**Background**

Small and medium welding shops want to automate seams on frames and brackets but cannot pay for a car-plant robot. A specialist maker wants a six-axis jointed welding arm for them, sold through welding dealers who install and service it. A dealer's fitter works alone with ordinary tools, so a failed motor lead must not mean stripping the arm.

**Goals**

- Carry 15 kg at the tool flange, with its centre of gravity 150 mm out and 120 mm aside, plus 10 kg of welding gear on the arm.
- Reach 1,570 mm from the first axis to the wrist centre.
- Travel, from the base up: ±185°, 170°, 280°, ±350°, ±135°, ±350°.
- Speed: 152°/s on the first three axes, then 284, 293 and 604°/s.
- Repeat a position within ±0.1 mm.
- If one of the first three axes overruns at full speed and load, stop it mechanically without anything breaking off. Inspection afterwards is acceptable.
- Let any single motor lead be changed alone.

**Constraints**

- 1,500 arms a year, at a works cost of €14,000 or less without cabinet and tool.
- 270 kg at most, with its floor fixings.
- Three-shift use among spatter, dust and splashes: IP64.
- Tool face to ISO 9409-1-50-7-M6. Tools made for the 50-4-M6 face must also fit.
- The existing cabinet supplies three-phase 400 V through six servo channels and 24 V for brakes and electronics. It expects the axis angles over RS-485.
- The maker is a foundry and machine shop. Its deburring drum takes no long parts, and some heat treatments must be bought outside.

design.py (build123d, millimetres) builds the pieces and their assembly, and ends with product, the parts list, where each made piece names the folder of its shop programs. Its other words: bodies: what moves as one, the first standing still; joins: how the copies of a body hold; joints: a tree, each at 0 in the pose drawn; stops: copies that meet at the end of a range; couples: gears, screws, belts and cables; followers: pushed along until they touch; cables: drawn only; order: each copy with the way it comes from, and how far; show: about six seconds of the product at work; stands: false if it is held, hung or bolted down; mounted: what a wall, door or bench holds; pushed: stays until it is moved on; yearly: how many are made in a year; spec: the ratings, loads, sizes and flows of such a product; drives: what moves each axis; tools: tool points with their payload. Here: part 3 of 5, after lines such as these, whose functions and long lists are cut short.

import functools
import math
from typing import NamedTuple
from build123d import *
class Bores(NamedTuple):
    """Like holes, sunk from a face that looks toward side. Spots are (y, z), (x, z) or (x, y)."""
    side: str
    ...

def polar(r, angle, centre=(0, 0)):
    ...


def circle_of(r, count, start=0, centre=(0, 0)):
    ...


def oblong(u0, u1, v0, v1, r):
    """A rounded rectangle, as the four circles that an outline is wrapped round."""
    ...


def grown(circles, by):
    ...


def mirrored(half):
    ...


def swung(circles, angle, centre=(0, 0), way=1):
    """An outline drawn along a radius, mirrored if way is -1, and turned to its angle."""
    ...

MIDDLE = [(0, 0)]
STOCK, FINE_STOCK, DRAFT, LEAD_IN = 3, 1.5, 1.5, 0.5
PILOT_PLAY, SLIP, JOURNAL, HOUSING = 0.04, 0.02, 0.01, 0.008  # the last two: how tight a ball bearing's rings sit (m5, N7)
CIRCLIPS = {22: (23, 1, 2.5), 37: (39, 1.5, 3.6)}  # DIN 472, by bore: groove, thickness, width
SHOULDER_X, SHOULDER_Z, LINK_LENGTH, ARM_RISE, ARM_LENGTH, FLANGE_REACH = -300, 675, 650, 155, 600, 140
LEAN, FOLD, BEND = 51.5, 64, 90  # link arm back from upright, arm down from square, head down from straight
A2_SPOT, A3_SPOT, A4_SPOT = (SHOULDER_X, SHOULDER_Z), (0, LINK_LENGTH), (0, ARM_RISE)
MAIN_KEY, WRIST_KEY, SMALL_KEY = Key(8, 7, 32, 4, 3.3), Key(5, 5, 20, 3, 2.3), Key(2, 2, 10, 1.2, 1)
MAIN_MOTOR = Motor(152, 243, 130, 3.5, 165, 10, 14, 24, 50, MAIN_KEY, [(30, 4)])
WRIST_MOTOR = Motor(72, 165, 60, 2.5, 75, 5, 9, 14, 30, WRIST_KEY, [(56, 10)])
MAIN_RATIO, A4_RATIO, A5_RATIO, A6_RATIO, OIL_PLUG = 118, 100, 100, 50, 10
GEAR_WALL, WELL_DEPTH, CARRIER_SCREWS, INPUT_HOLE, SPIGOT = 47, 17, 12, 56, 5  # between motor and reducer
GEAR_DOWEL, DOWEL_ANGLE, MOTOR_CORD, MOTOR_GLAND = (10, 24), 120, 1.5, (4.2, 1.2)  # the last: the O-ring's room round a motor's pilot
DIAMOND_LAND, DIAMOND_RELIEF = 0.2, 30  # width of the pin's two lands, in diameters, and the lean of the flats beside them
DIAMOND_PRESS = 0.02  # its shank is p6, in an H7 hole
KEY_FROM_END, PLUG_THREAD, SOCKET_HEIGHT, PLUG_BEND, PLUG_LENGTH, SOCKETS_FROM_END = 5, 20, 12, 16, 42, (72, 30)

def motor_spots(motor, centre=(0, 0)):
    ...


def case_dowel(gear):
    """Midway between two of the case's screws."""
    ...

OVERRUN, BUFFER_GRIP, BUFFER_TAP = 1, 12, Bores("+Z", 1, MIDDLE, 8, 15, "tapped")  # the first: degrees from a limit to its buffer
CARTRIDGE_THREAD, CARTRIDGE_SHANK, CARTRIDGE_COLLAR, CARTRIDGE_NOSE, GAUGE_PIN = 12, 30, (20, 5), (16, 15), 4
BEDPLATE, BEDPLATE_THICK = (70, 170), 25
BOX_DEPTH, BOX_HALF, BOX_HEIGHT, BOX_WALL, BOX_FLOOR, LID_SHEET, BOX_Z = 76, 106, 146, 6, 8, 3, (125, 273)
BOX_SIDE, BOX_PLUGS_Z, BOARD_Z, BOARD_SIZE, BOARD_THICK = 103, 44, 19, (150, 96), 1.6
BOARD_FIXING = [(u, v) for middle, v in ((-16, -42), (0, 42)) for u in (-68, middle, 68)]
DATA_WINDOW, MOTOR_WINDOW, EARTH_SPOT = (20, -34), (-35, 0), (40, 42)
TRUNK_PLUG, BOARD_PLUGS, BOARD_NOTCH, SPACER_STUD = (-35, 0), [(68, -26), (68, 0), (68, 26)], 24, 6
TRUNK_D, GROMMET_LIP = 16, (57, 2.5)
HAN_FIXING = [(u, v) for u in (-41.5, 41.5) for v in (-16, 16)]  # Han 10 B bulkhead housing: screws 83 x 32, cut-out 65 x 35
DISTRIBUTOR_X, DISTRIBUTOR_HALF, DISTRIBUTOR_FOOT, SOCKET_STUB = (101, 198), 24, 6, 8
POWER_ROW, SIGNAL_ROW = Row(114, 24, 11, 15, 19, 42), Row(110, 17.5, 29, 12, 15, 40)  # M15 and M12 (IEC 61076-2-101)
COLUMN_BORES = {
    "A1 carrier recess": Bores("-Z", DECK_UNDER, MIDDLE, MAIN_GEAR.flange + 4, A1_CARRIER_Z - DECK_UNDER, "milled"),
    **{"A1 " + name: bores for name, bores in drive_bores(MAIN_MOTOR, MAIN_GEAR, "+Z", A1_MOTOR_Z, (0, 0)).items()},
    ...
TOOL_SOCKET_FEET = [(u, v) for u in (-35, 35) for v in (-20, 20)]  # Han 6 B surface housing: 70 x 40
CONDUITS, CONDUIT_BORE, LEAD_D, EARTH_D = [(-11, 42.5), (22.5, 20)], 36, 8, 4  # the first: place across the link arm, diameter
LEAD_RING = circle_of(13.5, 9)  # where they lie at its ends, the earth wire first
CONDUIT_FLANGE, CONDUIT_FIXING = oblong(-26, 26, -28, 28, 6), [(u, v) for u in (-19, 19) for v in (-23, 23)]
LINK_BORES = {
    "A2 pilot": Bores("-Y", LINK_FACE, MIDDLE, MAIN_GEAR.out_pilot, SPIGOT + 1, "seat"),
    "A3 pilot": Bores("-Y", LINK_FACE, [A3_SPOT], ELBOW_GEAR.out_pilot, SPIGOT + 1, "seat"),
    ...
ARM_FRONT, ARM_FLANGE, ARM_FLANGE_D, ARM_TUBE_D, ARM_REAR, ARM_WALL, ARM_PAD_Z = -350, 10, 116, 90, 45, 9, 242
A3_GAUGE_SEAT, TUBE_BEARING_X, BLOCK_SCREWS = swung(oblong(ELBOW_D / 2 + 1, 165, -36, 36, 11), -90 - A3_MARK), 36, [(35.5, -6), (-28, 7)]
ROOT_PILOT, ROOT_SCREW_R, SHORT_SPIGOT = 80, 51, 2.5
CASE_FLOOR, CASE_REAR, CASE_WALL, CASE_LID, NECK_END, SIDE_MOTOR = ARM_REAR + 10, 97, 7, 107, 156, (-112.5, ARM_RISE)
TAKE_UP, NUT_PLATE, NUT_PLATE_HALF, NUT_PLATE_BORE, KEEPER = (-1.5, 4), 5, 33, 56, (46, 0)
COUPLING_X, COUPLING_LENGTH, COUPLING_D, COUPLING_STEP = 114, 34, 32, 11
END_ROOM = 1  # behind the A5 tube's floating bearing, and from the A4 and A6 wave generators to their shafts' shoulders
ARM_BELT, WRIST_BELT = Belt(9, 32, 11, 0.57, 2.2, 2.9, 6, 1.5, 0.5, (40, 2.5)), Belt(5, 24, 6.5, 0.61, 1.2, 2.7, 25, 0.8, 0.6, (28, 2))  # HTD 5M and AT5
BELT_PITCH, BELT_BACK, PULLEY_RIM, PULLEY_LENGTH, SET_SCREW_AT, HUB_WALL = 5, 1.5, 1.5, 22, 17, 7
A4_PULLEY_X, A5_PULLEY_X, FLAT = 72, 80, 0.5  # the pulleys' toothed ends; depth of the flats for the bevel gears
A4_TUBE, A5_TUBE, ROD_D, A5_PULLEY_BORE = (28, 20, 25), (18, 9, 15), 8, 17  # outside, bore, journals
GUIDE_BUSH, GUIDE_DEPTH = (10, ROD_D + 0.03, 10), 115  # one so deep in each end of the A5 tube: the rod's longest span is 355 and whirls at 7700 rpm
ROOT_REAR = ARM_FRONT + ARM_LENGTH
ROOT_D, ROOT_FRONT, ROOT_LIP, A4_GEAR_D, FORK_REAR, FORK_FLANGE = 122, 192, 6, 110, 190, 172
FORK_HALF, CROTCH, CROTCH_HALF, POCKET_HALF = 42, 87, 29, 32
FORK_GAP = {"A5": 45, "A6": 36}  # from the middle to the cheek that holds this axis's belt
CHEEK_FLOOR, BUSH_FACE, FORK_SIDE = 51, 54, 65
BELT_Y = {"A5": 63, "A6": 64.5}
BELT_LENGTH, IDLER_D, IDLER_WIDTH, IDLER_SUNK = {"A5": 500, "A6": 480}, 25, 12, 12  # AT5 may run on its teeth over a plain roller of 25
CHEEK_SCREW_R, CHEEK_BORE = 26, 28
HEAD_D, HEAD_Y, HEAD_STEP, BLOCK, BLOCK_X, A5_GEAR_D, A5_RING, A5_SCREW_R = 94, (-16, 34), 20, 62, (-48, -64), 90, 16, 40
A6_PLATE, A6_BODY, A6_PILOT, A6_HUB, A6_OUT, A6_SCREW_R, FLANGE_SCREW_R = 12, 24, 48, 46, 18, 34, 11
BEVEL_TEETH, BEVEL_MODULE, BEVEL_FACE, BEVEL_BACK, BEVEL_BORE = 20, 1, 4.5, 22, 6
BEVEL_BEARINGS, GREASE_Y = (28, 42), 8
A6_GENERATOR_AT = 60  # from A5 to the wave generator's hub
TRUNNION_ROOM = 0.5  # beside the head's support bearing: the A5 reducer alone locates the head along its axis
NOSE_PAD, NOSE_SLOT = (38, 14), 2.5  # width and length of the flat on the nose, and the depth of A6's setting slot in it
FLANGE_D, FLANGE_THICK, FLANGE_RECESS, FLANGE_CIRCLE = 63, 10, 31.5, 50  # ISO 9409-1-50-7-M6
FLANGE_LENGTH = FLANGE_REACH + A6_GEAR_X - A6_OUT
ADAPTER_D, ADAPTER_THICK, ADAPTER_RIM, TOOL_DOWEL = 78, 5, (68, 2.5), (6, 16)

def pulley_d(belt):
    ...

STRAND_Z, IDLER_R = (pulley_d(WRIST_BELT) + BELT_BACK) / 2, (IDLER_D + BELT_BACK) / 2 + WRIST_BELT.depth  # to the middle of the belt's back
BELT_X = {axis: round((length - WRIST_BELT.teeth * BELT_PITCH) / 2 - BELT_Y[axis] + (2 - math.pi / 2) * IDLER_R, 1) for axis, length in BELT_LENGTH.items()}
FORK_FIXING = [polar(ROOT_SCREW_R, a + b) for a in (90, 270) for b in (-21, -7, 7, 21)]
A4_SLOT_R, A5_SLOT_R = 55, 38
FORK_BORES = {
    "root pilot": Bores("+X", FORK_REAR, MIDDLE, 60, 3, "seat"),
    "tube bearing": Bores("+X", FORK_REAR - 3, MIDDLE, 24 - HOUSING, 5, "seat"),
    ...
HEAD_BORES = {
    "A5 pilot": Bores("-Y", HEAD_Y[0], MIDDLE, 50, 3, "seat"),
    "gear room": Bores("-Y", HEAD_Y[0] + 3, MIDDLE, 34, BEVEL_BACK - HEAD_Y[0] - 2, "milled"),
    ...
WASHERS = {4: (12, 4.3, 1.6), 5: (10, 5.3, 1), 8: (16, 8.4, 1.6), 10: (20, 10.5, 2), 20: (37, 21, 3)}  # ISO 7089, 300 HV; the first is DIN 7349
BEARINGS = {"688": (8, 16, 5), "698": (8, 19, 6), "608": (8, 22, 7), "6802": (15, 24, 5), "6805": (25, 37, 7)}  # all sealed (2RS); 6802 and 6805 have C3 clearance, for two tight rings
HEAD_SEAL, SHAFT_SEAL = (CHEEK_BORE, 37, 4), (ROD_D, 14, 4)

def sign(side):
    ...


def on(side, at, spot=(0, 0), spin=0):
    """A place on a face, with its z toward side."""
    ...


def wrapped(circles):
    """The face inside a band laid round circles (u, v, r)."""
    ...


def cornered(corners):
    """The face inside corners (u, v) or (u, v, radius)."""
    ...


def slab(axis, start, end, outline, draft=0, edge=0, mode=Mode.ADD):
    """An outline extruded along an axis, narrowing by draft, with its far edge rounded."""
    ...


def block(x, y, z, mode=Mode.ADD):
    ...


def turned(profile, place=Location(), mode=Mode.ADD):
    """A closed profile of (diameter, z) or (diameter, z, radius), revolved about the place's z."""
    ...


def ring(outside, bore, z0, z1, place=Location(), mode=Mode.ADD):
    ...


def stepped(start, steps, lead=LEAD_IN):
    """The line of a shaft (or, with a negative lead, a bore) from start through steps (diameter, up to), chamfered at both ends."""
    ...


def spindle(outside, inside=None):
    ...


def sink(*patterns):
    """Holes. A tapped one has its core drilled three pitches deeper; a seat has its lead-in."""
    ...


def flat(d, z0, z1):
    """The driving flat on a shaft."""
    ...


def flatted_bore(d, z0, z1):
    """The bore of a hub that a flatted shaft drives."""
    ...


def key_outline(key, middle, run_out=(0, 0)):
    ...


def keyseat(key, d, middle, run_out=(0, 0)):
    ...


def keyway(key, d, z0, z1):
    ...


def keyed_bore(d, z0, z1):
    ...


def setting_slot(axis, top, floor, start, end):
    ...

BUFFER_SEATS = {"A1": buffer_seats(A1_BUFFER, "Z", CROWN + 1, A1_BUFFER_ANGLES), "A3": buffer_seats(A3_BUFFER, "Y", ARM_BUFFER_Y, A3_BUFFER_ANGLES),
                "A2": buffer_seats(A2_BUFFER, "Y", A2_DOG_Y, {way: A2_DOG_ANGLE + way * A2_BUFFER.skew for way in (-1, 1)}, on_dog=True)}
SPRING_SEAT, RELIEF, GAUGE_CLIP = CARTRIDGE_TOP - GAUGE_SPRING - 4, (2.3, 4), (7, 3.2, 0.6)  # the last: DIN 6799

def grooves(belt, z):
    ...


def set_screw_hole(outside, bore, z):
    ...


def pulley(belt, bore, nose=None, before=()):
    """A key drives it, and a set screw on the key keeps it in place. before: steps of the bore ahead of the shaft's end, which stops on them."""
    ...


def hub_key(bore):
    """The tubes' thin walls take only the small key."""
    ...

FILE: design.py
def make_motor_pulley():
    return pulley(ARM_BELT, WRIST_MOTOR.shaft)


def make_a4_pulley():
    return pulley(ARM_BELT, A4_TUBE[2], ARM_BELT.spigot, [(A4_TUBE[2] - 3, 0)])


def make_a5_pulley():
    return pulley(ARM_BELT, A5_PULLEY_BORE, ARM_BELT.spigot)


def make_pulley_flange(belt):
    """It is pressed on when the teeth are cut."""
    bore, thick, d = belt.spigot[0] - 0.05, belt.spigot[1], pulley_d(belt)
    with BuildPart() as part:
        turned([(bore, 0), (d + 5, 0), (d + 5, thick - 1), (d + 3, thick), (bore + 0.6, thick), (bore, thick - 0.3)])
    return part.part


TUBE_STOP = 7


def make_a5_wrist_pulley():
    _, seat, width = BEARINGS["688"]
    return pulley(WRIST_BELT, A5_TUBE[2], WRIST_BELT.spigot, [(seat + SLIP, width), (A5_TUBE[2] - 2, TUBE_STOP)])


def make_a6_wrist_pulley():
    return pulley(WRIST_BELT, ROD_D, WRIST_BELT.spigot)


# Along the arm from A3: each shaft's front end, its steps, and its keys (diameter, middle). Only the bearings' seats are tight
A5_HUB_X, A6_HUB_X = BELT_X["A5"] - WRIST_BELT.face / 2 - ARM_LENGTH, BELT_X["A6"] + WRIST_BELT.face / 2 - ARM_LENGTH
ROD_TIP = (5, 4)  # diameter and length of the cone that finds bushes, bearing and pulley from 1.5 off centre
A4_FRONT, A5_FRONT, ROD_X = ARM_FRONT - 36, A5_HUB_X + TUBE_STOP, (A6_HUB_X - PULLEY_LENGTH - ROD_TIP[1], COUPLING_X + COUPLING_STEP - 0.5)
FORK_BEARING_X, LID_BEARING_X = FORK_REAR - 8 - ARM_LENGTH, CASE_REAR + 7
A4_STEPS = [(A4_TUBE[2] - SLIP, ARM_FRONT + END_ROOM), (A4_TUBE[0], TUBE_BEARING_X), (A4_TUBE[2] + JOURNAL, TUBE_BEARING_X + 7), (A4_TUBE[2] - SLIP, A4_PULLEY_X)]

A5_STEPS = [(A5_TUBE[2] - SLIP, FORK_BEARING_X), (A5_TUBE[2] + JOURNAL, FORK_BEARING_X + 5), (A5_TUBE[0], A5_PULLEY_X - ARM_BELT.spigot[1]),
            (A5_PULLEY_BORE - SLIP, LID_BEARING_X), (A5_TUBE[2] + JOURNAL, LID_BEARING_X + 5)]
A4_KEYS = [(A4_TUBE[2], A4_FRONT + 12), (A4_TUBE[2], A4_PULLEY_X - SET_SCREW_AT)]
A5_KEYS = [(A5_TUBE[2], A5_HUB_X + SET_SCREW_AT), (A5_PULLEY_BORE, A5_PULLEY_X + SET_SCREW_AT)]
ROD_KEYS = [(ROD_D, A6_HUB_X - SET_SCREW_AT, (-3 - ROD_TIP[1], 0)), (ROD_D, COUPLING_X + COUPLING_STEP / 2, (0, 3))]  # these seats run out, so that the rod can be drawn off its keys
GUIDE_WAY, GUIDES_X = GUIDE_BUSH[0] + 0.2, (A5_FRONT + GUIDE_DEPTH - GUIDE_BUSH[2], A5_STEPS[-1][1] - GUIDE_DEPTH)


def make_a4_tube():
    with BuildPart() as part:
        spindle(stepped(A4_FRONT, A4_STEPS), [(A4_TUBE[1], A4_FRONT), (A4_TUBE[1], A4_PULLEY_X)])
        for seat in A4_KEYS:
            keyseat(SMALL_KEY, *seat)
    return part.part


def make_a5_tube():
    (front, rear), (seat, _, length) = GUIDES_X, GUIDE_BUSH
    with BuildPart() as part:
        spindle(stepped(A5_FRONT, A5_STEPS), [(A5_TUBE[1], A5_FRONT), (A5_TUBE[1], A5_STEPS[-1][1])])
        for x, mouth in ((front, (A5_FRONT, front)), (rear, (rear + length, A5_STEPS[-1][1]))):
            ring(seat - 0.25, 0, x - 1, x + length + 1, mode=Mode.SUBTRACT)
            ring(seat, 0, x, x + length, mode=Mode.SUBTRACT)
            ring(GUIDE_WAY, 0, *mouth, mode=Mode.SUBTRACT)
        for key in A5_KEYS:
            keyseat(SMALL_KEY, *key)
    return part.part


def make_guide_bush():
    """ISO 2795, chamfered inside and outside"""
    outside, bore, length = GUIDE_BUSH
    with BuildPart() as part:
        spindle(stepped(0, [(outside, length)], 0.3), stepped(0, [(bore, length)], -0.3))
    return part.part


def make_a6_rod():
    (front, rear), (tip, cone) = ROD_X, ROD_TIP
    with BuildPart() as part:
        spindle([(tip, front), (ROD_D, front + cone), (ROD_D, rear - LEAD_IN), (ROD_D - 2 * LEAD_IN, rear)])
        for seat in ROD_KEYS:
            keyseat(SMALL_KEY, *seat)
    return part.part


COUPLING_SCREWS = [(ROD_D, COUPLING_STEP / 2), (WRIST_MOTOR.shaft, 24)]
COUPLING_KEYWAY = [(u, 0, WRIST_KEY.width / 2) for u in (3, WRIST_MOTOR.shaft / 2 + WRIST_KEY.way)]  # blind, so it is milled from the end


def make_coupling():
    with BuildPart() as part:
        spindle(stepped(0, [(COUPLING_D, COUPLING_LENGTH)]), stepped(0, [(ROD_D, COUPLING_STEP), (WRIST_MOTOR.shaft, COUPLING_LENGTH)], -0.3))
        keyway(SMALL_KEY, ROD_D, 0, COUPLING_STEP)
        slab("Z", COUPLING_STEP, COUPLING_LENGTH, COUPLING_KEYWAY, mode=Mode.SUBTRACT)
        sink(*[set_screw_hole(COUPLING_D, bore, z) for bore, z in COUPLING_SCREWS])
    return part.part


TEETH_FROM, BEVEL_NOSE = {axis: y - WRIST_BELT.face / 2 for axis, y in BELT_Y.items()}, 8
A5_INPUT_KEY, A6_INPUT_KEY, BEVEL_FLAT = (ROD_D, FORK_GAP["A5"] - 12), (ROD_D, 68), (BEVEL_BORE, BEVEL_NOSE, BEVEL_BACK)


def pulley_shaft(axis, start, *steps):
    d, teeth, (spigot, long) = pulley_d(WRIST_BELT), TEETH_FROM[axis], WRIST_BELT.spigot
    spindle(stepped(start, [*steps, (ROD_D - SLIP, BUSH_FACE), (11, teeth - PULLEY_RIM), (d + 5, teeth), (d, teeth + WRIST_BELT.face), (spigot, teeth + WRIST_BELT.face + long)]))
    grooves(WRIST_BELT, teeth)


def make_a5_pulley_shaft():
    """It has a bearing on each side of the wave generator."""
    with BuildPart() as part:
        pulley_shaft("A5", -HEAD_Y[0])
        keyseat(SMALL_KEY, *A5_INPUT_KEY)
    return part.part


def make_a6_pulley_shaft():
    with BuildPart() as part:
        pulley_shaft("A6", BEVEL_NOSE, (BEVEL_BORE - PILOT_PLAY, BEVEL_BACK))
        flat(*BEVEL_FLAT)
    return part.part


def make_bevel_shaft():
    with BuildPart() as part:
        spindle(stepped(BEVEL_NOSE, [(BEVEL_BORE - PILOT_PLAY, BEVEL_BACK), (ROD_D - SLIP, BEVEL_BEARINGS[1]), (11.5, A6_GENERATOR_AT - END_ROOM), (ROD_D - SLIP, 76)]))
        flat(*BEVEL_FLAT)
        keyseat(SMALL_KEY, *A6_INPUT_KEY)
    return part.part


IDLER_Z, SPINDLE_HALF = STRAND_Z - IDLER_WIDTH / 2, POCKET_HALF - 0.05
SPINDLE_TAPS = [Bores(side, sign(side) * SPINDLE_HALF, MIDDLE, 4, 8, "tapped") for side in ("+Z", "-Z")]


def make_idler_spindle():
    with BuildPart() as part:
        spindle(stepped(-SPINDLE_HALF, [(ROD_D - SLIP, -IDLER_Z), (11, IDLER_Z), (ROD_D - SLIP, SPINDLE_HALF)]))
        sink(*SPINDLE_TAPS)
    return part.part


TRUNNION_HOLES, BUSH_HOLES = (Bores("+Z", BUSH_FACE, FORK_BORES[name].spots, 4.5, BUSH_FACE - CHEEK_FLOOR) for name in ("trunnion screws", "A5 reducer screws"))
BUSH_FLANGE, BELT_BEARING_Y = 62, BUSH_FACE - BEARINGS["698"][2]
SHAFT_SEAL_Y = BELT_BEARING_Y - SHAFT_SEAL[2] - 1


def make_trunnion():
    """The head's support bearing and seal run on it, and the A6 pulley shaft in it, with a seal between its bearings."""
    (_, small, width), (bore, _, wide), face = BEARINGS["688"], BEARINGS["6805"], BUSH_FACE
    shoulder = BEVEL_BACK + wide + TRUNNION_ROOM
    with BuildPart() as part:
        spindle([*stepped(BEVEL_BACK, [(bore - SLIP, shoulder)])[:2], (bore - SLIP, shoulder), *stepped(shoulder, [(CHEEK_BORE - SLIP, CHEEK_FLOOR), (BUSH_FLANGE, face)])],
                stepped(BEVEL_BACK, [(small + SLIP, BEVEL_BACK + width), (13, SHAFT_SEAL_Y), (SHAFT_SEAL[1], BELT_BEARING_Y), (BEARINGS["698"][1] + SLIP, face)], -0.3))
        sink(TRUNNION_HOLES)
    return part.part


def make_pilot_bush():
    """It centres the A5 reducer on its cheek and carries the pulley shaft's outer bearing; the reducer's screws hold it."""
    start, face = FORK_GAP["A5"] - SHORT_SPIGOT, BUSH_FACE
    with BuildPart() as part:
        spindle(stepped(start, [(CHEEK_BORE - SLIP, CHEEK_FLOOR), (BUSH_FLANGE, face)]), stepped(start, [(16, BELT_BEARING_Y), (BEARINGS["698"][1] + SLIP, face)], -0.3))
        sink(BUSH_HOLES)
    return part.part


# ---- Wrist root, tool flange and adapter

ROOT_HOLES = Bores("-Z", 0, circle_of(ROOT_SCREW_R, 12, 15), 5.5, ROOT_LIP)
ROOT_SLOT = [(0, ROOT_REAR - ROOT_FRONT + past) for past in (-6, 3)]


def make_root_ring():
    with BuildPart() as part:
        spindle(stepped(0, [(ROOT_D, 20), (ROOT_D - 3, ROOT_REAR - ROOT_FRONT)], 1), stepped(0, [(ROOT_PILOT, ROOT_LIP), (A4_GEAR_D + 1, ROOT_REAR - ROOT_FRONT)], -LEAD_IN))
        sink(ROOT_HOLES)
        setting_slot("Y", -ROOT_D / 2, -A4_SLOT_R, *ROOT_SLOT)
    return part.part


FLANGE_SEAT, FLANGE_WAIST, FLANGE_SLOT, A6_SLOT_R = FLANGE_LENGTH - 11, 42, [(0, 3), (0, 13)], 20.5
FLANGE_BORES = {"tool threads": Bores("+Z", FLANGE_LENGTH, circle_of(FLANGE_CIRCLE / 2, 8)[1:], 6, FLANGE_THICK, "tapped through"),
                "pin hole": Bores("+Z", FLANGE_LENGTH, circle_of(FLANGE_CIRCLE / 2, 1), 6, 6, "reamed"),
                "fixing holes": Bores("+Z", FLANGE_SEAT, circle_of(FLANGE_SCREW_R, 6), 5.5, FLANGE_SEAT)}
ADAPTER_SCREWS = Bores("+Z", ADAPTER_THICK, circle_of(FLANGE_CIRCLE / 2, 4)[1:], 6.6, ADAPTER_THICK)
TOOL_SCREWS = ADAPTER_SCREWS._replace(spots=circle_of(FLANGE_CIRCLE / 2, 4, 45))
ADAPTER_PIN, COUNTERSINK = Bores("+Z", ADAPTER_THICK, FLANGE_BORES["pin hole"].spots, 6.2, ADAPTER_THICK), 13.44


def make_tool_flange():
    """Its face is ISO 9409-1-50-7-M6."""
    with BuildPart() as part:
        plate = FLANGE_LENGTH - FLANGE_THICK
        spindle(stepped(-3.5, [(A6_HUB + 1, plate - 6), (FLANGE_WAIST, plate), (FLANGE_D, FLANGE_LENGTH)]))
        sink(Bores("-Z", -3.5, MIDDLE, 38, 3.5, "seat"), Bores("+Z", FLANGE_LENGTH, MIDDLE, FLANGE_RECESS, FLANGE_LENGTH - FLANGE_SEAT, "seat"), Bores("+Z", FLANGE_SEAT, MIDDLE, 11, FLANGE_SEAT), *FLANGE_BORES.values())
        setting_slot("X", FLANGE_D / 2, A6_SLOT_R, *FLANGE_SLOT)
    return part.part


def make_tool_adapter():
    """Its face is ISO 9409-1-50-4-M6: the tool centres in its bore, takes the dowel, and is screwed through it into the flange."""
    with BuildPart() as part:
        spindle(stepped(-ADAPTER_RIM[1], [(ADAPTER_RIM[0], 0), (ADAPTER_D, ADAPTER_THICK)]), stepped(-ADAPTER_RIM[1], [(FLANGE_D + 0.06, 0), (FLANGE_RECESS, ADAPTER_THICK)], -LEAD_IN))
        with Locations(*[(u, v, ADAPTER_THICK) for u, v in ADAPTER_SCREWS.spots]):
            CounterSinkHole(ADAPTER_SCREWS.d / 2, COUNTERSINK / 2, counter_sink_angle=90)
        sink(ADAPTER_PIN, TOOL_SCREWS)
    return part.part


def make_resolver_board():
    with BuildPart() as part:
        block((-BOARD_SIZE[0] / 2, BOARD_SIZE[0] / 2), (-BOARD_SIZE[1] / 2, BOARD_SIZE[1] / 2), (0, BOARD_THICK))
        slab("Z", 0, BOARD_THICK, [(DATA_WINDOW[0], v, BOARD_NOTCH / 2) for v in (-BOARD_SIZE[1], DATA_WINDOW[1])], mode=Mode.SUBTRACT)
        sink(Bores("+Z", BOARD_THICK, BOARD_FIXING, 3.2, BOARD_THICK))
    return part.part


# ---- Bought drives. A motor's flange lies at z = 0, its shaft points to +z and its sockets to +x.

def motor_bore(motor):
    return round(motor.square * 0.78)


def motor_bearing_z(motor):
    return -motor.flange - 2, -0.63 * motor.length - motor.flange


def sockets(motor):
    return [on("+X", motor.square / 2 + 2, (0, back - motor.length)) for back in SOCKETS_FROM_END]


def make_motor_case(motor):
    half, flute = motor.square / 2, motor.screw * 5
    with BuildPart() as part:
        slab("Z", -motor.flange, -motor.length, oblong(-half, half, -half, half, 2))
        for spot in circle_of(motor.circle / 2 - motor.screw + flute, 4, 45):  # the corners are fluted for the screws
            slab("Z", -motor.flange, -motor.length, [(*spot, flute)], mode=Mode.SUBTRACT)
        for z in (-0.72 * motor.length, 12 - motor.length):  # seams of the end shield and its cover
            slab("Z", z, z + 1, (wrapped(oblong(-half - 2, half + 2, -half - 2, half + 2, 2)) - wrapped(oblong(1 - half, half - 1, 1 - half, half - 1, 2))).faces()[0], mode=Mode.SUBTRACT)
        slab("Z", 0, -motor.flange, oblong(-half, half, -half, half, motor.screw * 1.6))
        for d, height in motor.cap:
            slab("Z", -motor.length, -motor.length - height, [(0, 0, d / 2)], 0, 3)
        heads = [on(side, sign(side) * half, (u, -0.77 * motor.length)) for side in ("-Y", "+Y") for u in (-0.45 * half, 0.45 * half)]
        heads += [on("-Z", -motor.length - height, at) for d, height in motor.cap[:-1] for at in circle_of(d / 2 - 9, 4, 45)]
        for place in heads:  # screws of the covers
            ring(0.8 * motor.screw, 0.35 * motor.screw, 0, 0.15 * motor.screw, place)
        spindle(stepped(-1, [(motor.pilot - PILOT_PLAY, motor.spigot)]))
        for place in sockets(motor):
            ring(28, 0, -4, 0, place)
            ring(PLUG_THREAD, 0, 0, SOCKET_HEIGHT - 2, place)
        ring(motor_bore(motor), 0, 6 - motor.length, -motor.flange - 2, mode=Mode.SUBTRACT)
        ring(motor_bore(motor), 0, motor_bearing_z(motor)[1], motor_bearing_z(motor)[1] + motor.flange)  # end shield
        for z in motor_bearing_z(motor):
            ring(2 * motor.shaft + 4, 0, z, z + motor.flange, mode=Mode.SUBTRACT)
        ring(motor.shaft + 1.06, 0, -2, motor.spigot, mode=Mode.SUBTRACT)
        ring(10.06, 0, 1 - motor.length, 6 - motor.length, mode=Mode.SUBTRACT)
        sink(Bores("+Z", 0, motor_spots(motor), motor.screw * 1.1, motor.flange))
    return part.part


def make_motor_stator(motor):
    with BuildPart() as part:
        ring(motor_bore(motor), motor.square / 2 + 1, -0.56 * motor.length, -0.2 * motor.length)
        ring(motor_bore(motor) - 6, motor.square / 2 + 5, -0.62 * motor.length, -0.14 * motor.length)
    return part.part


def make_motor_brake(motor):
    with BuildPart() as part:
        ring(motor_bore(motor), motor.shaft + 1.4, -0.84 * motor.length, -0.76 * motor.length)
        ring(motor_bore(motor) - 10, motor.shaft + 1.4, -0.76 * motor.length, -0.72 * motor.length)
    return part.part


def make_motor_bearing(motor):
    with BuildPart() as part:
        ring(2 * motor.shaft + 4, motor.shaft + 1.06, 0, motor.flange)
    return part.part


def make_motor_resolver(motor):
    with BuildPart() as part:
        ring(52, 10.6, 6 - motor.length, 22 - motor.length)
    return part.part


def motor_key(motor):
    return motor.key, motor.shaft, motor.shaft_length - KEY_FROM_END - motor.key.length / 2


def make_motor_rotor(motor):
    journal, length = motor.shaft + 1, motor.length
    with BuildPart() as part:
        spindle(stepped(1.05 - length, [(10, 24 - length), (journal, -0.56 * length), (motor.square / 2, -0.2 * length), (journal + 5, -motor.flange - 2.05), (journal, 3), (motor.shaft, motor.shaft_length)]))
        keyseat(*motor_key(motor))
    return part.part


def make_key(key):
    with BuildPart() as part:
        slab("X", -key.seat, key.height - key.seat, key_outline(key, 0))
    return part.part


def make_motor_plug():
    with BuildPart() as part:
        spindle(stepped(0, [(26, SOCKET_HEIGHT), (22, SOCKET_HEIGHT + PLUG_BEND + 11)], 1))
        turned([(0, 0), (20, 0), (20, 20), (23, 20), (23, PLUG_LENGTH - 8), (16, PLUG_LENGTH), (0, PLUG_LENGTH)], on("+X", 0, (0, SOCKET_HEIGHT + PLUG_BEND - 1)))
        ring(PLUG_THREAD, 0, 0, SOCKET_HEIGHT, mode=Mode.SUBTRACT)
    return part.part


# A cycloidal reducer's carrier face lies at z = 0, its case's face at z = length.

def oil_ports(gear):
    return [Rot(0, 0, angle) * on("+X", gear.body / 2 - 0.5, (0, z)) for angle, z in gear.ports]


def o_ring_bore(gear):
    return gear.pilot + 8


def make_gear_carrier(gear):
    with BuildPart() as part:
        spindle(stepped(-SPIGOT, [(gear.pilot - PILOT_PLAY, 0), (gear.flange, 14), (gear.hub + 8, gear.bearings[0] - 0.05), (gear.hub, gear.length - 23.95), (gear.hub + 8, gear.length - 22)]), stepped(-SPIGOT, [(44.06, gear.length - 28), (50, gear.length - 22)], -LEAD_IN))
        ring(o_ring_bore(gear) + 7.2, o_ring_bore(gear) - 1.2, 0, 2.4, mode=Mode.SUBTRACT)
        sink(Bores("-Z", -SPIGOT, circle_of(gear.carrier_r, CARRIER_SCREWS), gear.screw, 24), Bores("-Z", 0, [polar(gear.dowel_r, DOWEL_ANGLE)], GEAR_DOWEL[0] + 0.05, GEAR_DOWEL[1] / 2 + 0.5))
    return part.part


def make_gear_case(gear):
    floor, (pin, long) = gear.length - 21, gear.out_dowel
    with BuildPart() as part:
        spindle(stepped(14.5, [(gear.body, gear.length), (gear.out_pilot - PILOT_PLAY, gear.length + SPIGOT)], 1))
        ring(gear.body - 18, 0, 14.5, floor, mode=Mode.SUBTRACT)
        ring(gear.body + 1, gear.body - 1, floor - 1, floor, mode=Mode.SUBTRACT)  # seam of the end plate
        sink(Bores("+Z", gear.length, circle_of(gear.body / 2 + 4, 16, 5), 14, 7))  # notches round its edge
        for port in oil_ports(gear):
            ring(OIL_PLUG, 0, -17, 1, port, Mode.SUBTRACT)
        for angle, z in gear.ports:
            if z > floor:  # from a port in the end plate to the gear room
                sink(Bores("-Z", floor, [polar(gear.body / 2 - 13, angle)], 7, z - floor))
        sink(Bores("+Z", gear.length, circle_of(gear.out_r, gear.out_count), gear.screw, 19), Bores("+Z", gear.length, [case_dowel(gear)], pin + 0.05, long / 2 + 0.5))
    return part.part


def make_gear_bearing(gear):
    with BuildPart() as part:
        ring(gear.body - 18, gear.hub + 0.06, 0, 14)
    return part.part


def make_gear_seal(gear):
    with BuildPart() as part:
        turned([(gear.body - 18, 15), (gear.body - 18, 21), (gear.body - 22, 21), (gear.body - 22, 17), (gear.hub + 12, 17), (gear.hub + 6.4, 19), (gear.hub + 6.4, 18), (gear.hub + 11, 15)])
    return part.part


def make_gear_input(gear):
    start, end = 9 - GEAR_WALL, MAIN_MOTOR.shaft_length - GEAR_WALL + 2
    with BuildPart() as part:
        spindle(stepped(start, [(48, -0.05 - SPIGOT), (44, gear.length - 27.95), (48, gear.length - 22)]))
        ring(MAIN_MOTOR.shaft + 0.03, 0, start, end, mode=Mode.SUBTRACT)
        block((0, MAIN_MOTOR.shaft / 2 + 3.3), (-4.02, 4.02), (start, end), Mode.SUBTRACT)
    return part.part



A4_LENGTH, A5_LENGTH = ROOT_REAR - ROOT_LIP - FORK_REAR, FORK_GAP["A5"] + HEAD_Y[0]
A4_FIXED_TAPS = Bores("-Z", 0, circle_of(ROOT_SCREW_R, 12, 15), 5, 12)
A4_OUTPUT_TAPS = Bores("+Z", A4_LENGTH, FORK_FIXING, 5, 14)
A5_FIXED_TAPS = Bores("-Z", 0, FORK_BORES["A5 reducer screws"].spots, 4, 8)
A6_OUTPUT_TAPS = Bores("+Z", A6_OUT, circle_of(FLANGE_SCREW_R, 6), 5, 9)


def make_a4_spline():
    with BuildPart() as part:
        turned([(40.06, -3), (ROOT_PILOT - 1, -3), (ROOT_PILOT - PILOT_PLAY, -2.5), (ROOT_PILOT - PILOT_PLAY, 0), (A4_GEAR_D, 0), (A4_GEAR_D, 26), (84, 26), (84, 31), (92, 35), (84, 39), (84, 44), (66, 44), (66, 8), (40.06, 8)])
        sink(A4_FIXED_TAPS)
    return part.part


def make_a4_flexspline():
    """Its spigot keeps the outer ring of the A5 tube's fixed bearing in the fork."""
    end = A4_LENGTH + FORK_BORES["root pilot"].depth - 0.2
    with BuildPart() as part:
        turned([(84.1, 26.5), (A4_GEAR_D, 26.5), (A4_GEAR_D, A4_LENGTH), (60 - PILOT_PLAY, A4_LENGTH), (60 - PILOT_PLAY, end), (22, end), (22, 46), (63, 46), (63, 10),
                (65.6, 10), (65.6, 44.5), (84.1, 44.5), (84.1, 39), (92.1, 35), (84.1, 31)])
        sink(A4_OUTPUT_TAPS)
    return part.part


def make_a4_generator():
    with BuildPart() as part:
        spindle(stepped(-6, [(44, -3.05), (40, 8.05), (44, 11), (62.8, 21), (36, 30)]))
        keyed_bore(A4_TUBE[2], -6, 30)
    return part.part


def make_a5_spline():
    with BuildPart() as part:
        turned([(CHEEK_BORE + 0.06, 0), (70, 0), (70, 12.5), (62, 12.5), (62, 15), (68, 18), (62, 21), (62, 24), (53, 24), (53, 9), (24.06, 9), (24.06, 3), (CHEEK_BORE + 0.06, 3)])
        sink(A5_FIXED_TAPS)
    return part.part


def make_a5_flexspline():
    with BuildPart() as part:
        z, (_, seat, width) = A5_LENGTH - A5_RING, BEARINGS["688"]
        turned([(62.1, z), (A5_GEAR_D - 2, z), (A5_GEAR_D, z + 1), (A5_GEAR_D, z + 7), (A5_GEAR_D - 2, z + 8), (A5_GEAR_D, z + 9), (A5_GEAR_D, A5_LENGTH), (50 - PILOT_PLAY, A5_LENGTH), (50 - PILOT_PLAY, A5_LENGTH + SHORT_SPIGOT),
                (44, A5_LENGTH + SHORT_SPIGOT), (44, A5_LENGTH), (seat + SLIP, A5_LENGTH), (seat + SLIP, A5_LENGTH - width), (13, A5_LENGTH - width), (13, 22),
                (50.6, 22), (50.6, 10), (52.6, 10), (52.6, 24.5), (62.1, 24.5), (62.1, 21), (68.1, 18), (62.1, 15)])
        sink(Bores("+Z", A5_LENGTH, HEAD_BORES["A5 screws"].spots, 4.5, A5_RING))
    return part.part


def make_a5_generator():
    with BuildPart() as part:
        spindle(stepped(4, [(24, 9.05), (28, 10.5), (50.4, 17), (16, 19.9)]))
        keyed_bore(ROD_D, 4, 20)
    return part.part


def make_a6_spline():
    """Its teeth are cut in the square body itself, which leaves 8 of steel round them where a round spline of this size, 60 across, has 7."""
    (wide, long), rear, half = NOSE_PAD, -A6_BODY - SHORT_SPIGOT, BLOCK / 2
    with BuildPart() as part:
        slab("Z", -A6_BODY, 0, oblong(-half, half, -half, half, 3))
        slab("Y", -wide / 2, wide / 2, cornered([(half, 0), (HEAD_Y[1], 0), (HEAD_Y[1], -long), (half, -A6_BODY)]))
        setting_slot("X", HEAD_Y[1], HEAD_Y[1] - NOSE_SLOT, (0, 0), (0, -A6_BODY))
        spindle(stepped(rear, [(A6_PILOT - PILOT_PLAY, 0)]))
        turned([(0, rear), (18.06, rear), (18.06, -21), (A6_HUB + 0.1, -21), (A6_HUB + 0.1, 0), (0, 0)], mode=Mode.SUBTRACT)
        sink(Bores("+Z", 0, HEAD_BORES["A6 screws"].spots, 5.5, A6_BODY))
    return part.part


def make_a6_bearing():
    """The crossed-roller bearing's outer ring."""
    with BuildPart() as part:
        slab("Z", 0, A6_PLATE, oblong(-BLOCK / 2, BLOCK / 2, -BLOCK / 2, BLOCK / 2, 3), edge=1)
        turned([(0, 0), (A6_HUB + 0.1, 0), (A6_HUB + 0.1, 3), (A6_HUB + 6.1, 6), (A6_HUB + 0.1, 9), (A6_HUB + 0.1, A6_PLATE), (0, A6_PLATE)], mode=Mode.SUBTRACT)
        sink(Bores("+Z", A6_PLATE, HEAD_BORES["A6 screws"].spots, 5.5, A6_PLATE))
    return part.part


def make_a6_flexspline():
    with BuildPart() as part:
        turned([(43.6, -19), (A6_HUB - 0.4, -19), (A6_HUB - 0.4, 0), (A6_HUB, 0), (A6_HUB, 3), (A6_HUB + 6, 6), (A6_HUB, 9), (A6_HUB, A6_OUT - 4), (38 - PILOT_PLAY, A6_OUT - 4), (38 - PILOT_PLAY, A6_OUT), (0, A6_OUT), (0, 2), (43.6, 2)])
        sink(A6_OUTPUT_TAPS)
    return part.part


def make_a6_generator():
    rear = -A6_BODY - SHORT_SPIGOT
    with BuildPart() as part:
        spindle(stepped(rear - 1.5, [(21, rear - 0.05), (18, -20.95), (21, -18.5), (43.4, -11)]))
        keyed_bore(ROD_D, rear - 1.5, -11)
    return part.part


def make_bevel_gear():
    """A mitre gear with its apex at the origin; the teeth are those of the spur gear on the back cone."""
    pitch_r = BEVEL_TEETH * BEVEL_MODULE / 2
    cone = pitch_r * math.sqrt(2)
    toe = 1 - BEVEL_FACE / cone
    involute = lambda r: math.tan(a := math.acos(min(cone * math.cos(math.radians(20)) / r, 1))) - a
    half = lambda r: r * ((math.pi * BEVEL_MODULE / 4 - 0.04) / cone + involute(cone) - involute(r))
    heel = lambda h, way=0: Vector(pitch_r + h / math.sqrt(2), way * half(cone + h), pitch_r - h / math.sqrt(2))
    flanks = [[heel(h * BEVEL_MODULE, way) for h in (-1.5, -0.8, 0.1, 0.95)] for way in (1, -1)]
    with BuildPart() as part:
        root = heel(-1.25 * BEVEL_MODULE)
        turned([(0, root.Z * toe), (2 * root.X * toe, root.Z * toe), (2 * root.X, root.Z), (14, root.Z + root.X - 7), (14, BEVEL_BACK - 1), (10.4, BEVEL_BACK - 1), (10.4, BEVEL_BACK), (0, BEVEL_BACK)])
        sections = []
        for size in (1, toe):
            a, b = ([p * size for p in flank] for flank in flanks)
            sections.append(Wire([Edge.make_line(b[0], a[0]), Edge.make_line(*a[:2]), Edge.make_three_point_arc(*a[1:]), Edge.make_line(a[3], b[3]), Edge.make_three_point_arc(*b[:0:-1]), Edge.make_line(b[1], b[0])]))
        with PolarLocations(0, BEVEL_TEETH):
            add(Solid.make_loft(sections, ruled=True))
        flatted_bore(BEVEL_BORE, 0, BEVEL_BACK)
    return part.part


def race(size):
    bore, outside, width = size
    return bore + 0.31 * (outside - bore), width


def make_inner_ring(size):
    d, width = race(size)
    with BuildPart() as part:
        turned([(size[0], 0), (d, 0), (d, width / 2 - 0.3), (d + 0.4, width / 2), (d, width / 2 + 0.3), (d, width), (size[0], width)])
    return part.part


def make_outer_ring(size, rim=0):
    d, width = race(size)
    with BuildPart() as part:
        turned([(size[1], 0), (d + 0.06, 0), (d + 0.06, width / 2 - 0.3), (d + 0.46, width / 2), (d + 0.06, width / 2 + 0.3), (d + 0.06, width), (size[1], width)])
        for z in (0, width - 2) if rim else ():
            ring(size[1] + 2 * rim, size[1] - 1, z, z + 2)
    return part.part


def make_arm_belt():  # drawn without its teeth
    pulleys = [(x, 0, pulley_d(ARM_BELT) / 2) for x in (SIDE_MOTOR[0], 0)]
    with BuildPart() as part:
        slab("Z", -ARM_BELT.width / 2, ARM_BELT.width / 2, grown(pulleys, BELT_BACK))
        slab("Z", -ARM_BELT.width / 2, ARM_BELT.width / 2, pulleys, mode=Mode.SUBTRACT)
    return part.part


def make_wrist_belt(axis):  # its teeth are drawn only on the idlers
    """From a pulley on the A4 axis out to +y, a quarter twist, round an idler with its teeth inward, a quarter twist, and round a pulley on the A5 axis."""
    x, y = BELT_X[axis], BELT_Y[axis]

    def cut(at, way, wide, twist=0):
        return Plane(at, x_dir=Vector(wide).rotate(Axis((0, 0, 0), way), twist), z_dir=way) * Face.make_rect(WRIST_BELT.width, BELT_BACK)

    def run(start, end, wide, twist, straight):
        start, end = Vector(start), Vector(end)
        way = (end - start).normalized()
        a, b = start + way * straight[0], end - way * straight[1]
        loft([cut(start, way, wide), *[cut(a + (b - a) * (k / 6), way, wide, twist * k / 6) for k in range(7)], cut(end, way, wide, twist)], ruled=True)

    with BuildPart() as part:
        revolve(cut((x, 0, STRAND_Z), (0, 1, 0), (1, 0, 0)), Axis.X, 90)
        run((x, 0, STRAND_Z), (x, y - IDLER_R, STRAND_Z), (1, 0, 0), 90, (2, 1))
        revolve(cut((x, y - IDLER_R, STRAND_Z), (0, 1, 0), (0, 0, 1)), Axis((x - IDLER_R, y - IDLER_R, 0), (0, 0, 1)), 90)
        run((x - IDLER_R, y, STRAND_Z), (0, y, STRAND_Z), (0, 0, 1), -90, (1, 2))
        revolve(cut((0, y, STRAND_Z), (-1, 0, 0), (0, 1, 0)), Axis((0, 0, 0), (0, -1, 0)), 90)
        for angle in (15, 35, 55, 75):
            tooth = swung(mirrored([(IDLER_R, 2.15, 0), (IDLER_D / 2, 1.25, 0)]), angle, (x - IDLER_R, y - IDLER_R))
            slab("Z", STRAND_Z - WRIST_BELT.width / 2, STRAND_Z + WRIST_BELT.width / 2, cornered(tooth))
        mirror(about=Plane.XY)
    return part.part


# ---- Standard parts

def hex_socket(af, top, depth):
    slab("Z", top, top - depth, cornered(circle_of(af / math.sqrt(3), 6)), mode=Mode.SUBTRACT)


@functools.cache
def make_screw(d, length):
    """ISO 4762"""
    head, key = {3: (5.5, 2.5), 4: (7, 3), 5: (8.5, 4), 6: (10, 5), 8: (13, 6), 10: (16, 8)}[d]
    with BuildPart() as part:
        spindle(stepped(-length, [(d, 0), (head, d)], d / 10))
        hex_socket(key, d, d / 2)
    return part.part


def make_set_screw(d, length):
    """ISO 4026"""
    with BuildPart() as part:
        spindle(stepped(-length, [(d, 0)], 0.45))
        hex_socket(d / 2, 0, 1.5 + d / 5)
    return part.part


def make_sunk_screw():
    """ISO 10642 M6x12"""
    with BuildPart() as part:
        spindle([(4.8, -12), (6, -11.4), (6, -3.72), (13.44, 0)])
        hex_socket(4, 0, 2.6)
    return part.part


def make_anchor_bolt():
    """ISO 4017 M20x50"""
    with BuildPart() as part:
        slab("Z", 0, 12.5, cornered(circle_of(30 / math.sqrt(3), 6)))
        turned([(0, 0), (36, 0), (36, 10), (29, 12.5), (0, 12.5)], mode=Mode.INTERSECT)
        spindle(stepped(-50, [(20, 1)]))
    return part.part


def make_sleeve(outside, bore, length):
    """Washers, spacers and bushes"""
    with BuildPart() as part:
        ring(outside, bore, 0, length)
    return part.part


SPACER_TAP = Bores("+Z", BOARD_Z - BOX_FLOOR - 1, MIDDLE, 3, 6)


def make_board_spacer():
    """It is screwed into the box's floor, and stays there when the board comes off."""
    with BuildPart() as part:
        slab("Z", 0, SPACER_TAP.face, cornered(circle_of(5.5 / math.sqrt(3), 6)))
        spindle(stepped(-SPACER_STUD, [(SPACER_TAP.d, 1)], 0.3))
        sink(SPACER_TAP)
    return part.part


def make_dowel(d, length):
    """ISO 2338"""
    with BuildPart() as part:
        spindle(stepped(0, [(d, length)], d / 10))
    return part.part


def make_diamond_pin(d, length):
    """A round shank to press in, and a head that bears only toward +y and -y."""
    land = DIAMOND_LAND * d / 2
    tip = math.sqrt(d * d / 4 - land * land) + land / math.tan(math.radians(DIAMOND_RELIEF))
    waist = tip * math.tan(math.radians(DIAMOND_RELIEF))
    with BuildPart() as part:
        spindle(stepped(0, [(d + DIAMOND_PRESS, length / 2), (d, length)], d / 10))
        with BuildSketch(Plane.XY.offset(length / 2)):
            Circle(d)
            Polygon((waist, 0), (0, tip), (-waist, 0), (0, -tip), align=None, mode=Mode.SUBTRACT)
        extrude(amount=length / 2, mode=Mode.SUBTRACT)
    return part.part


def make_o_ring(bore, cord):
    with BuildPart() as part:
        Torus((bore + cord) / 2, cord / 2)
    return part.part


def make_grommet():
    """Slit, so that it goes round a trunk that has its plugs on. The box squeezes its lip."""
    with BuildPart() as part:
        turned([(TRUNK_D, -4), (50, -4), (50, 0), (GROMMET_LIP[0], 0), GROMMET_LIP, (TRUNK_D, GROMMET_LIP[1])])
    return part.part


def make_earth_lug():
    with BuildPart() as part:
        slab("Z", 0, 1, [(0, 0, 5), (3.5, 0, 3)])
        ring(6, 0, 5, 15, on("+X", 0, (0, 4.2)))
        block((5, 6), (-1.5, 1.5), (0, 4))
        ring(5.3, 0, 0, 1, mode=Mode.SUBTRACT)
    return part.part


def make_buffer(buffer):
    """Its screw lies deeper than it is ever squeezed."""
    with BuildPart() as part:
        slab("Z", 0, buffer.long, oblong(-buffer.wide / 2, buffer.wide / 2, -buffer.high / 2, buffer.high / 2, 2))
        sink(Bores("+Z", buffer.long, MIDDLE, 17, buffer.long - BUFFER_GRIP), Bores("-Z", 0, MIDDLE, 8.5, BUFFER_GRIP))
    return part.part


def make_circlip(bore):
    groove, thick, width = CIRCLIPS[bore]
    with BuildPart() as part:
        ring(groove, groove - 2 * width, 0, thick)
        block((0, groove), (-bore / 8, bore / 8), (0, thick), Mode.SUBTRACT)
    return part.part


def make_gauge_clip():
    outside, groove, thick = GAUGE_CLIP
    with BuildPart() as part:
        ring(outside, groove, 0, thick)
        block((0, outside), (-0.43 * groove, 0.43 * groove), (0, thick), Mode.SUBTRACT)
    return part.part


def make_shaft_seal(shaft, outside, width):
    """Its lip looks toward -z."""
    with BuildPart() as part:
        turned([(outside, 0), (outside, width), (shaft + 0.8, width), (shaft - 0.3, 1), (shaft + 1, 0.6), (shaft + 2, width - 1), (outside - 2, width - 1), (outside - 2, 0)])
    return part.part

def make_conduit_clamp():
    """It hangs under the link arm's outer wall and grips both conduits. Its two halves are drawn as one"""
    with BuildPart() as part:
        slab("Y", -10, 10, oblong(-36, 36, 0, 68, 3))
        sink(*[Bores("+Y", 10, [(u, 42)], d, 20) for u, d in CONDUITS], CLAMP_TAPS)
    return part.part


CLAMP_TAPS = Bores("-Z", 0, [(u, 0) for u, _ in LINK_BORES["clamp screws"].spots], 6, 16)


def make_trunk_clamp(stem):
    with BuildPart() as part:
        spindle(stepped(-10, [(6, 0), (12, stem)]))
        ring(24, 0, -7, 7, eye := on("+Y", 0, (0, stem)))
        ring(TRUNK_D, 0, -7, 7, eye, Mode.SUBTRACT)
    return part.part


def make_oil_plug():
    with BuildPart() as part:
        spindle(stepped(-8, [(OIL_PLUG, 0)]))
        hex_socket(5, 0, 4)
    return part.part


def make_gland(thread, body, height, leads=()):
    with BuildPart() as part:
        spindle(stepped(-8, [(thread, 5.5), (body, height)], 1))
        slab("Z", 0, 3.5, cornered(circle_of(body / 2 + 0.3, 6 if thread < 20 else 12)))
        sink(*[Bores("+Z", height, [at], d, height + 8) for at, d in leads])
    return part.part


GLAND_LEADS = list(zip(circle_of(8, 4, 45), (10, 8, 8, 10)))


def make_conduit_gland():
    with BuildPart() as part:
        slab("Z", 0, 4, CONDUIT_FLANGE)
        spindle(stepped(3, [(50, 24)], 1))
        sink(Bores("+Z", 24, MIDDLE, CONDUITS[0][1], 20, "seat"), Bores("-Z", 0, MIDDLE, CONDUIT_BORE, 4, "seat"), Bores("+Z", 4, CONDUIT_FIXING, 4.5, 4))
    return part.part


def make_tool_socket():
    """A surface housing of size 6 B, closed below, with its lid, locking lever and side gland"""
    with BuildPart() as part:
        slab("Z", 4, 44, oblong(-37, 37, -26, 26, 4), edge=2)
        sink(Bores("+Z", 44, [(u + math.copysign(2, u), v + math.copysign(3, v)) for u, v in TOOL_SOCKET_FEET], 17, 40))
        slab("Z", 0, 4, oblong(-41, 41, -26, 26, 4))
        slab("Z", 44, 52, oblong(-30, 30, -21.5, 21.5, 4))
        slab("Z", 52, 60, oblong(-31, 31, -23, 23, 5), edge=3)
        for u in (-26, 26):
            turned([(0, -28), (9, -28), (9, 28), (0, 28)], on("+Y", 0, (u, 50)))
        ring(26, 0, 0, 20, on("-X", -37, (0, 24)))
        sink(Bores("+Z", 4, TOOL_SOCKET_FEET, 4.5, 4))
    return part.part


def make_han_socket():
    """A rectangular socket of size 10 B with its lid and locking lever"""
    with BuildPart() as part:
        slab("Z", 0, 4, oblong(-46.5, 46.5, -21.5, 21.5, 4))
        slab("Z", 4, 29, oblong(-36, 36, -21, 21, 4))
        slab("Z", 29, 38, oblong(-37, 37, -23, 23, 5), edge=3)
        for u in (-24, 24):
            turned([(0, -28), (9, -28), (9, 28), (0, 28)], on("+Y", 0, (u, 22)))
        sink(Bores("+Z", 4, HAN_FIXING, 4.5, 4))
    return part.part


def lead_sockets(row):
    """In the order of the axes: A1 and A2 on the near side, the others on the far side."""
    return [on(side, sign(side) * DISTRIBUTOR_HALF, (row.first + k * row.pitch, row.z)) for side, ways in (("-Y", (2, 3)), ("+Y", range(4))) for k in ways]


def make_column_distributor():
    """It is moulded onto both trunks and shuts the hole in the deck. Every lead plugs into it, so the loop of A1 is changed alone."""
    (front, rear), screws = DISTRIBUTOR_X, COLUMN_BORES["distributor screws"].spots
    with BuildPart() as part:
        slab("Y", -DISTRIBUTOR_HALF, DISTRIBUTOR_HALF, cornered([(front, 0), (rear, 0), (rear, 25, 2), (165, 37, 4), (front, 37, 2)]))
        slab("Z", 0, DISTRIBUTOR_FOOT, [(rear - 4, 0, 12), (*screws[1], 6.5)])
        for row in (POWER_ROW, SIGNAL_ROW):
            for place in lead_sockets(row):
                ring(row.thread, 0, 0, SOCKET_STUB, place)
        sink(Bores("+Z", DISTRIBUTOR_FOOT, screws, 6.6, DISTRIBUTOR_FOOT), Bores("-Z", DISTRIBUTOR_FOOT, screws, 11, 40))
    return part.part


def make_lead_plug(row):
    with BuildPart() as part:
        spindle(stepped(0, [(row.plug, 14), (row.plug - 2, row.length - 10), (row.plug - 5, row.length)]))
        ring(row.thread, 0, 0, SOCKET_STUB, mode=Mode.SUBTRACT)
    return part.part


CONDUIT_ENDS, BLOCK_Y = [(4, 30), (-30, 19)], (-26, 14)
LEAD_HOLES = [(CONDUIT_ENDS[0][0] - u, CONDUIT_ENDS[0][1] + v) for u, v in LEAD_RING]


def make_arm_distributor():  # its two halves are drawn as one
    """A split clamp: it grips both conduits on one side, and on the other the leads, which run straight through a slit insert. The tool lines end in its socket."""
    (thick, thin), (entry, out) = CONDUIT_ENDS, BLOCK_Y
    with BuildPart() as part:
        slab("Z", 0, DISTRIBUTOR_FOOT, oblong(-43, 42, entry, out, 5))
        slab("Z", DISTRIBUTOR_FOOT, 56, oblong(thick[0] - 25, thick[0] + 25, entry, out, 2), edge=1)
        slab("Z", DISTRIBUTOR_FOOT, 33, oblong(-43, -16, entry, -2, 2), edge=1)
        sink(*[Bores("-Y", entry, [at], d, 20, "seat") for at, (_, d) in zip(CONDUIT_ENDS, CONDUITS)], Bores("-Y", entry, [thick], CONDUIT_BORE, 28))
        sink(Bores("+Y", out, LEAD_HOLES[:1], EARTH_D, 12), Bores("+Y", out, LEAD_HOLES[1:], LEAD_D, 12), Bores("+Z", DISTRIBUTOR_FOOT, BLOCK_SCREWS, 6.6, DISTRIBUTOR_FOOT))
        ring(16, 9, 0, 2, on("-X", -43, (-14, thin[1])))
    return part.part


def make_gauge_cap():
    with BuildPart() as part:
        spindle(stepped(0, [(22, CARTRIDGE_NOSE[1] + 5)], 1.5))
        ring(CARTRIDGE_NOSE[0], 0, 0, CARTRIDGE_NOSE[1] + 1, mode=Mode.SUBTRACT)
    return part.part


def make_blanking_plug(hole, collar, key):
    with BuildPart() as part:
        spindle(stepped(-7, [(hole.d, 0), (collar, 2.5)], 1))
        hex_socket(key, 2.5, 5)
    return part.part


# ---- Where each copy sits, in the order of assembly
# Screws of the reducers and the tool flange are 10.9, the others 8.8; all take medium thread-locker, which also seals them. The faces of the belt case and the A6 reducer take flange sealant
# On aluminium a reducer's screws bear on hardened washers, with 195 MPa at full preload (M10 42 kN, M8 26.6 kN): friction alone then holds 3780 Nm on A1 and A2 and 2010 Nm on A3

LINK = Pos(SHOULDER_X, 0, SHOULDER_Z) * Rot(0, LEAN, 0)
ARM = LINK * Pos(0, 0, LINK_LENGTH) * Rot(0, -FOLD, 0)
WRIST = ARM * Pos(-ARM_LENGTH, 0, ARM_RISE)
HEAD = WRIST * Rot(0, -BEND, 0)
FOOT, HERE, SHAFTS, OVER = Pos(0, 0, BEDPLATE_THICK), Location(), ARM * on("+X", 0, A4_SPOT), Rot(180, 0, 0)
PLACES, BODIES, JOINS, ORDER, SCREWS, DOWELS = {}, {"base": []}, [], [], {}, {}


def spot(place, *at):
    return [round(v, 3) for v in (place * Pos(*at) if at else place).position]


def world(place, *at):
    """Places are measured from the foot's mounting face, which lies on the bedplates."""
    return spot(FOOT * place, *at)


def heading(place, *way):
    return [round(v, 6) for v in (place * Pos(*(way or (0, 0, 1)))).position - place.position]


def copy(name, body, place):
    PLACES.setdefault(name, []).append(place)
    BODIES.setdefault(body, []).append(label := f"{name}-{len(PLACES[name])}")
    return label


def step(copies, place, travel):
    """The copies come in along the place's z, from below if travel is negative; or by several moves in its coordinates."""
    way = {"path": [heading(place, *move) for move in travel]} if isinstance(travel, list) else {"from": heading(place, 0, 0, math.copysign(1, travel)), "travel": abs(travel)}
    ORDER.append({"put": copies, **way})


def put(name, body, place, travel, *pressed_to):
    step([label := copy(name, body, place)], place, travel)
    JOINS.extend([label, other, "press"] for other in pressed_to)
    return label


def put_each(name, body, places, travel):
    step(labels := [copy(name, body, place) for place in places], places[0], travel)
    return labels


def put_unit(place, travel, *parts):
    step(labels := [copy(name, body, place * Pos(0, 0, z[0] if z else 0)) for name, body, *z in parts], place, travel)
    return labels


def screw(d, length, body, frame, side, face, spots, aside=None, sunk=2):
    SCREWS[name := f"Screw M{d}x{length}"] = (d, length)
    return put_each(name, body, [frame * on(side, face, at) for at in spots], [(0, 0, length + aside[2]), (*aside[:2], 0)] if aside else length + sunk)


def bench(name, since, place, travel):
    """The steps from since on are done aside, and the result goes in as one."""
    ORDER[since:] = [{"group": name, "steps": ORDER[since:]}]
    step(["@" + name], place, travel)


def bearing(kind, place, travel, shaft_body, housing_body):
    return put_unit(place, travel, (f"Bearing {kind} inner", shaft_body), (f"Bearing {kind} outer", housing_body))


def seated(rings, shaft, housing, inner="press", outer="press"):
    JOINS.extend([[rings[0], shaft, inner], [rings[1], housing, outer]])


def bonded(rings, shaft, housing):
    """Retaining compound holds the rings of a miniature bearing, which a press would pinch."""
    seated(rings, shaft, housing, "glue", "glue")


def dowel(size, body, place, pressed_to):
    DOWELS[name := f"Dowel {size[0]}x{size[1]}"] = size
    put(name, body, place, size[1], pressed_to)


def diamond_pin(size, body, place, pressed_to):
    """It is pressed in with its relieved sides, along x, toward and away from the pilot."""
    put(f"Diamond pin {size[0]}x{size[1]}", body, place, size[1], pressed_to)


def case_pin(gear, body, case_place, pressed_to):
    """It clocks a link on its reducer's case."""
    diamond_pin(gear.out_dowel, body, case_place * on("-Z", gear.length + gear.out_dowel[1] / 2, case_dowel(gear), -180 / gear.out_count), pressed_to)


def carrier_pin(gear, body, place, pressed_to):
    diamond_pin(GEAR_DOWEL, body, place * Rot(0, 0, DOWEL_ANGLE) * Pos(gear.dowel_r, 0, -GEAR_DOWEL[1] / 2), pressed_to)


def washered(d, length, body, frame, side, face, spots, aside=None, sunk=6):
    put_each(f"Washer M{d}", body, [frame * on(side, face, at) for at in spots], sunk)
    screw(d, length, body, frame, side, face + sign(side) * WASHERS[d][2], spots, aside)


def buffers(axis, buffer, body, frame):
    for seat in BUFFER_SEATS[axis]:
        put(axis + " buffer", body, frame * seat, 10)
        washered(BUFFER_TAP.d, 25, body, frame * seat, "+Z", BUFFER_GRIP, MIDDLE, sunk=buffer.long)


KEYS = {f"Key {key.width}x{key.height}x{key.length}": key for key in (MAIN_KEY, WRIST_KEY, SMALL_KEY)}


def keyed(body, shaft, key, d, middle, path=((10, 0, 0),)):
    put(f"Key {key.width}x{key.height}x{key.length}", body, shaft * Pos(d / 2, 0, middle), list(path))


def circlip(bore, body, place, travel, housing):
    JOINS.append([put(f"Circlip {bore}", body, place, travel), housing, "snap"])


def motor_unit(size, motor, place, body, rotor, spin=0):
    """The rotor stands turned by spin."""
    case, *_, shaft = put_unit(place, 50, *[(f"{size} motor {part}", body) for part in ("case", "stator", "brake", "resolver")],
                               *[(f"{size} motor bearing", body, z) for z in motor_bearing_z(motor)], (f"{size} motor rotor", rotor))
    PLACES[f"{size} motor rotor"][-1] = place * Rot(0, 0, spin)
    keyed(rotor, place * Rot(0, 0, spin), *motor_key(motor))
    return [case, shaft]


def gear_unit(size, gear, place, travel, carrier, case, rotor, case_place):
    """The case stands turned with the link that it carries."""
    parts = put_unit(place, travel, (f"{size} reducer input", rotor), (f"{size} reducer case", case), (f"{size} reducer carrier", carrier), (f"{size} reducer seal", case),
                     *[(f"{size} reducer bearing", case, z) for z in gear.bearings])
    PLACES[f"{size} reducer case"][-1] = case_place
    for port in oil_ports(gear):
        put("Oil plug", case, case_place * port, 10)
    put(f"{size} O ring", carrier, place * Pos(0, 0, 1.2), -10)
    return parts[:2]


def motor_screws(motor, length, body, place):
    screw(motor.screw, length, body, place, "-Z", -motor.flange, motor_spots(motor))


def main_motor(axis, size, motor, gear, body):
    """The carrier's screws, then the motor with its key, from the side away from the reducer."""
    place = MOTOR_AT[axis]
    washered(gear.screw, 45, body, place, "-Z", WELL_DEPTH, circle_of(gear.carrier_r, CARRIER_SCREWS))
    put(f"{size} motor O ring", body, place * Pos(0, 0, MOTOR_GLAND[1] / 2), -10)
    since = len(ORDER)
    MOTORS[axis] = motor_unit(size, motor, place, body, axis + " rotor")
    bench(axis + " motor", since, place, -260)
    motor_screws(motor, 30 if motor.screw == 10 else 25, body, place)


def set_screw(body, place, bore, z, length=6):
    key = hub_key(bore)
    put(f"Set screw M4x{length}", body, place * on("+X", bore / 2 - key.seat + key.height + length, (0, z)), length + 4)


def belt_motor(axis):
    place, since = MOTOR_AT[axis], len(ORDER)
    MOTORS[axis] = motor_unit("Wrist", WRIST_MOTOR, place, "arm", axis + " rotor")
    wheel = put("Motor pulley", axis + " rotor", hub := place * on("-Z", A4_PULLEY_X - ARM_REAR), -35)
    set_screw(axis + " rotor", hub, WRIST_MOTOR.shaft, SET_SCREW_AT)
    bench(axis + " motor", since, place, -40)
    washered(WRIST_MOTOR.screw, 25, "arm", place, "-Z", -WRIST_MOTOR.flange, motor_spots(WRIST_MOTOR))
    return wheel


def nut_plate(x, side, outside):
    put("Nut plate", "arm", ARM * on("+X", x, SIDE_MOTOR), -50 * sign(side))
    washered(5, 16, "arm", ARM, side, outside, [(SIDE_MOTOR[0] + KEEPER[0], ARM_RISE)])


def flanged(wheel, body, place, belt=WRIST_BELT):
    """The second flange, at the end where a pulley's teeth begin."""
    put("Wrist pulley flange" if belt is WRIST_BELT else "Pulley flange", body, place * Pos(0, 0, -belt.spigot[1]), -10, wheel)


def driven_pulley(axis, hub, bore, travel):
    keyed(axis + " shaft", hub, SMALL_KEY, bore, SET_SCREW_AT)
    since = len(ORDER)
    flanged(put(axis + " pulley", axis + " shaft", hub, 20), axis + " shaft", hub, ARM_BELT)
    bench(axis + " pulley", since, hub, travel)
    set_screw(axis + " shaft", hub, bore, SET_SCREW_AT)


def belt(name, body, place):
    ORDER.append({"put": [label := copy(name, body, place)], "in_place": "wound"})
    return label


def earth(body, place):
    """A lug under a screw of its own, on a spot that is left bare."""
    EARTH.append((body, place))
    put("Earth lug", body, place, 80)
    screw(5, 8, body, place, "+Z", 1, MIDDLE)
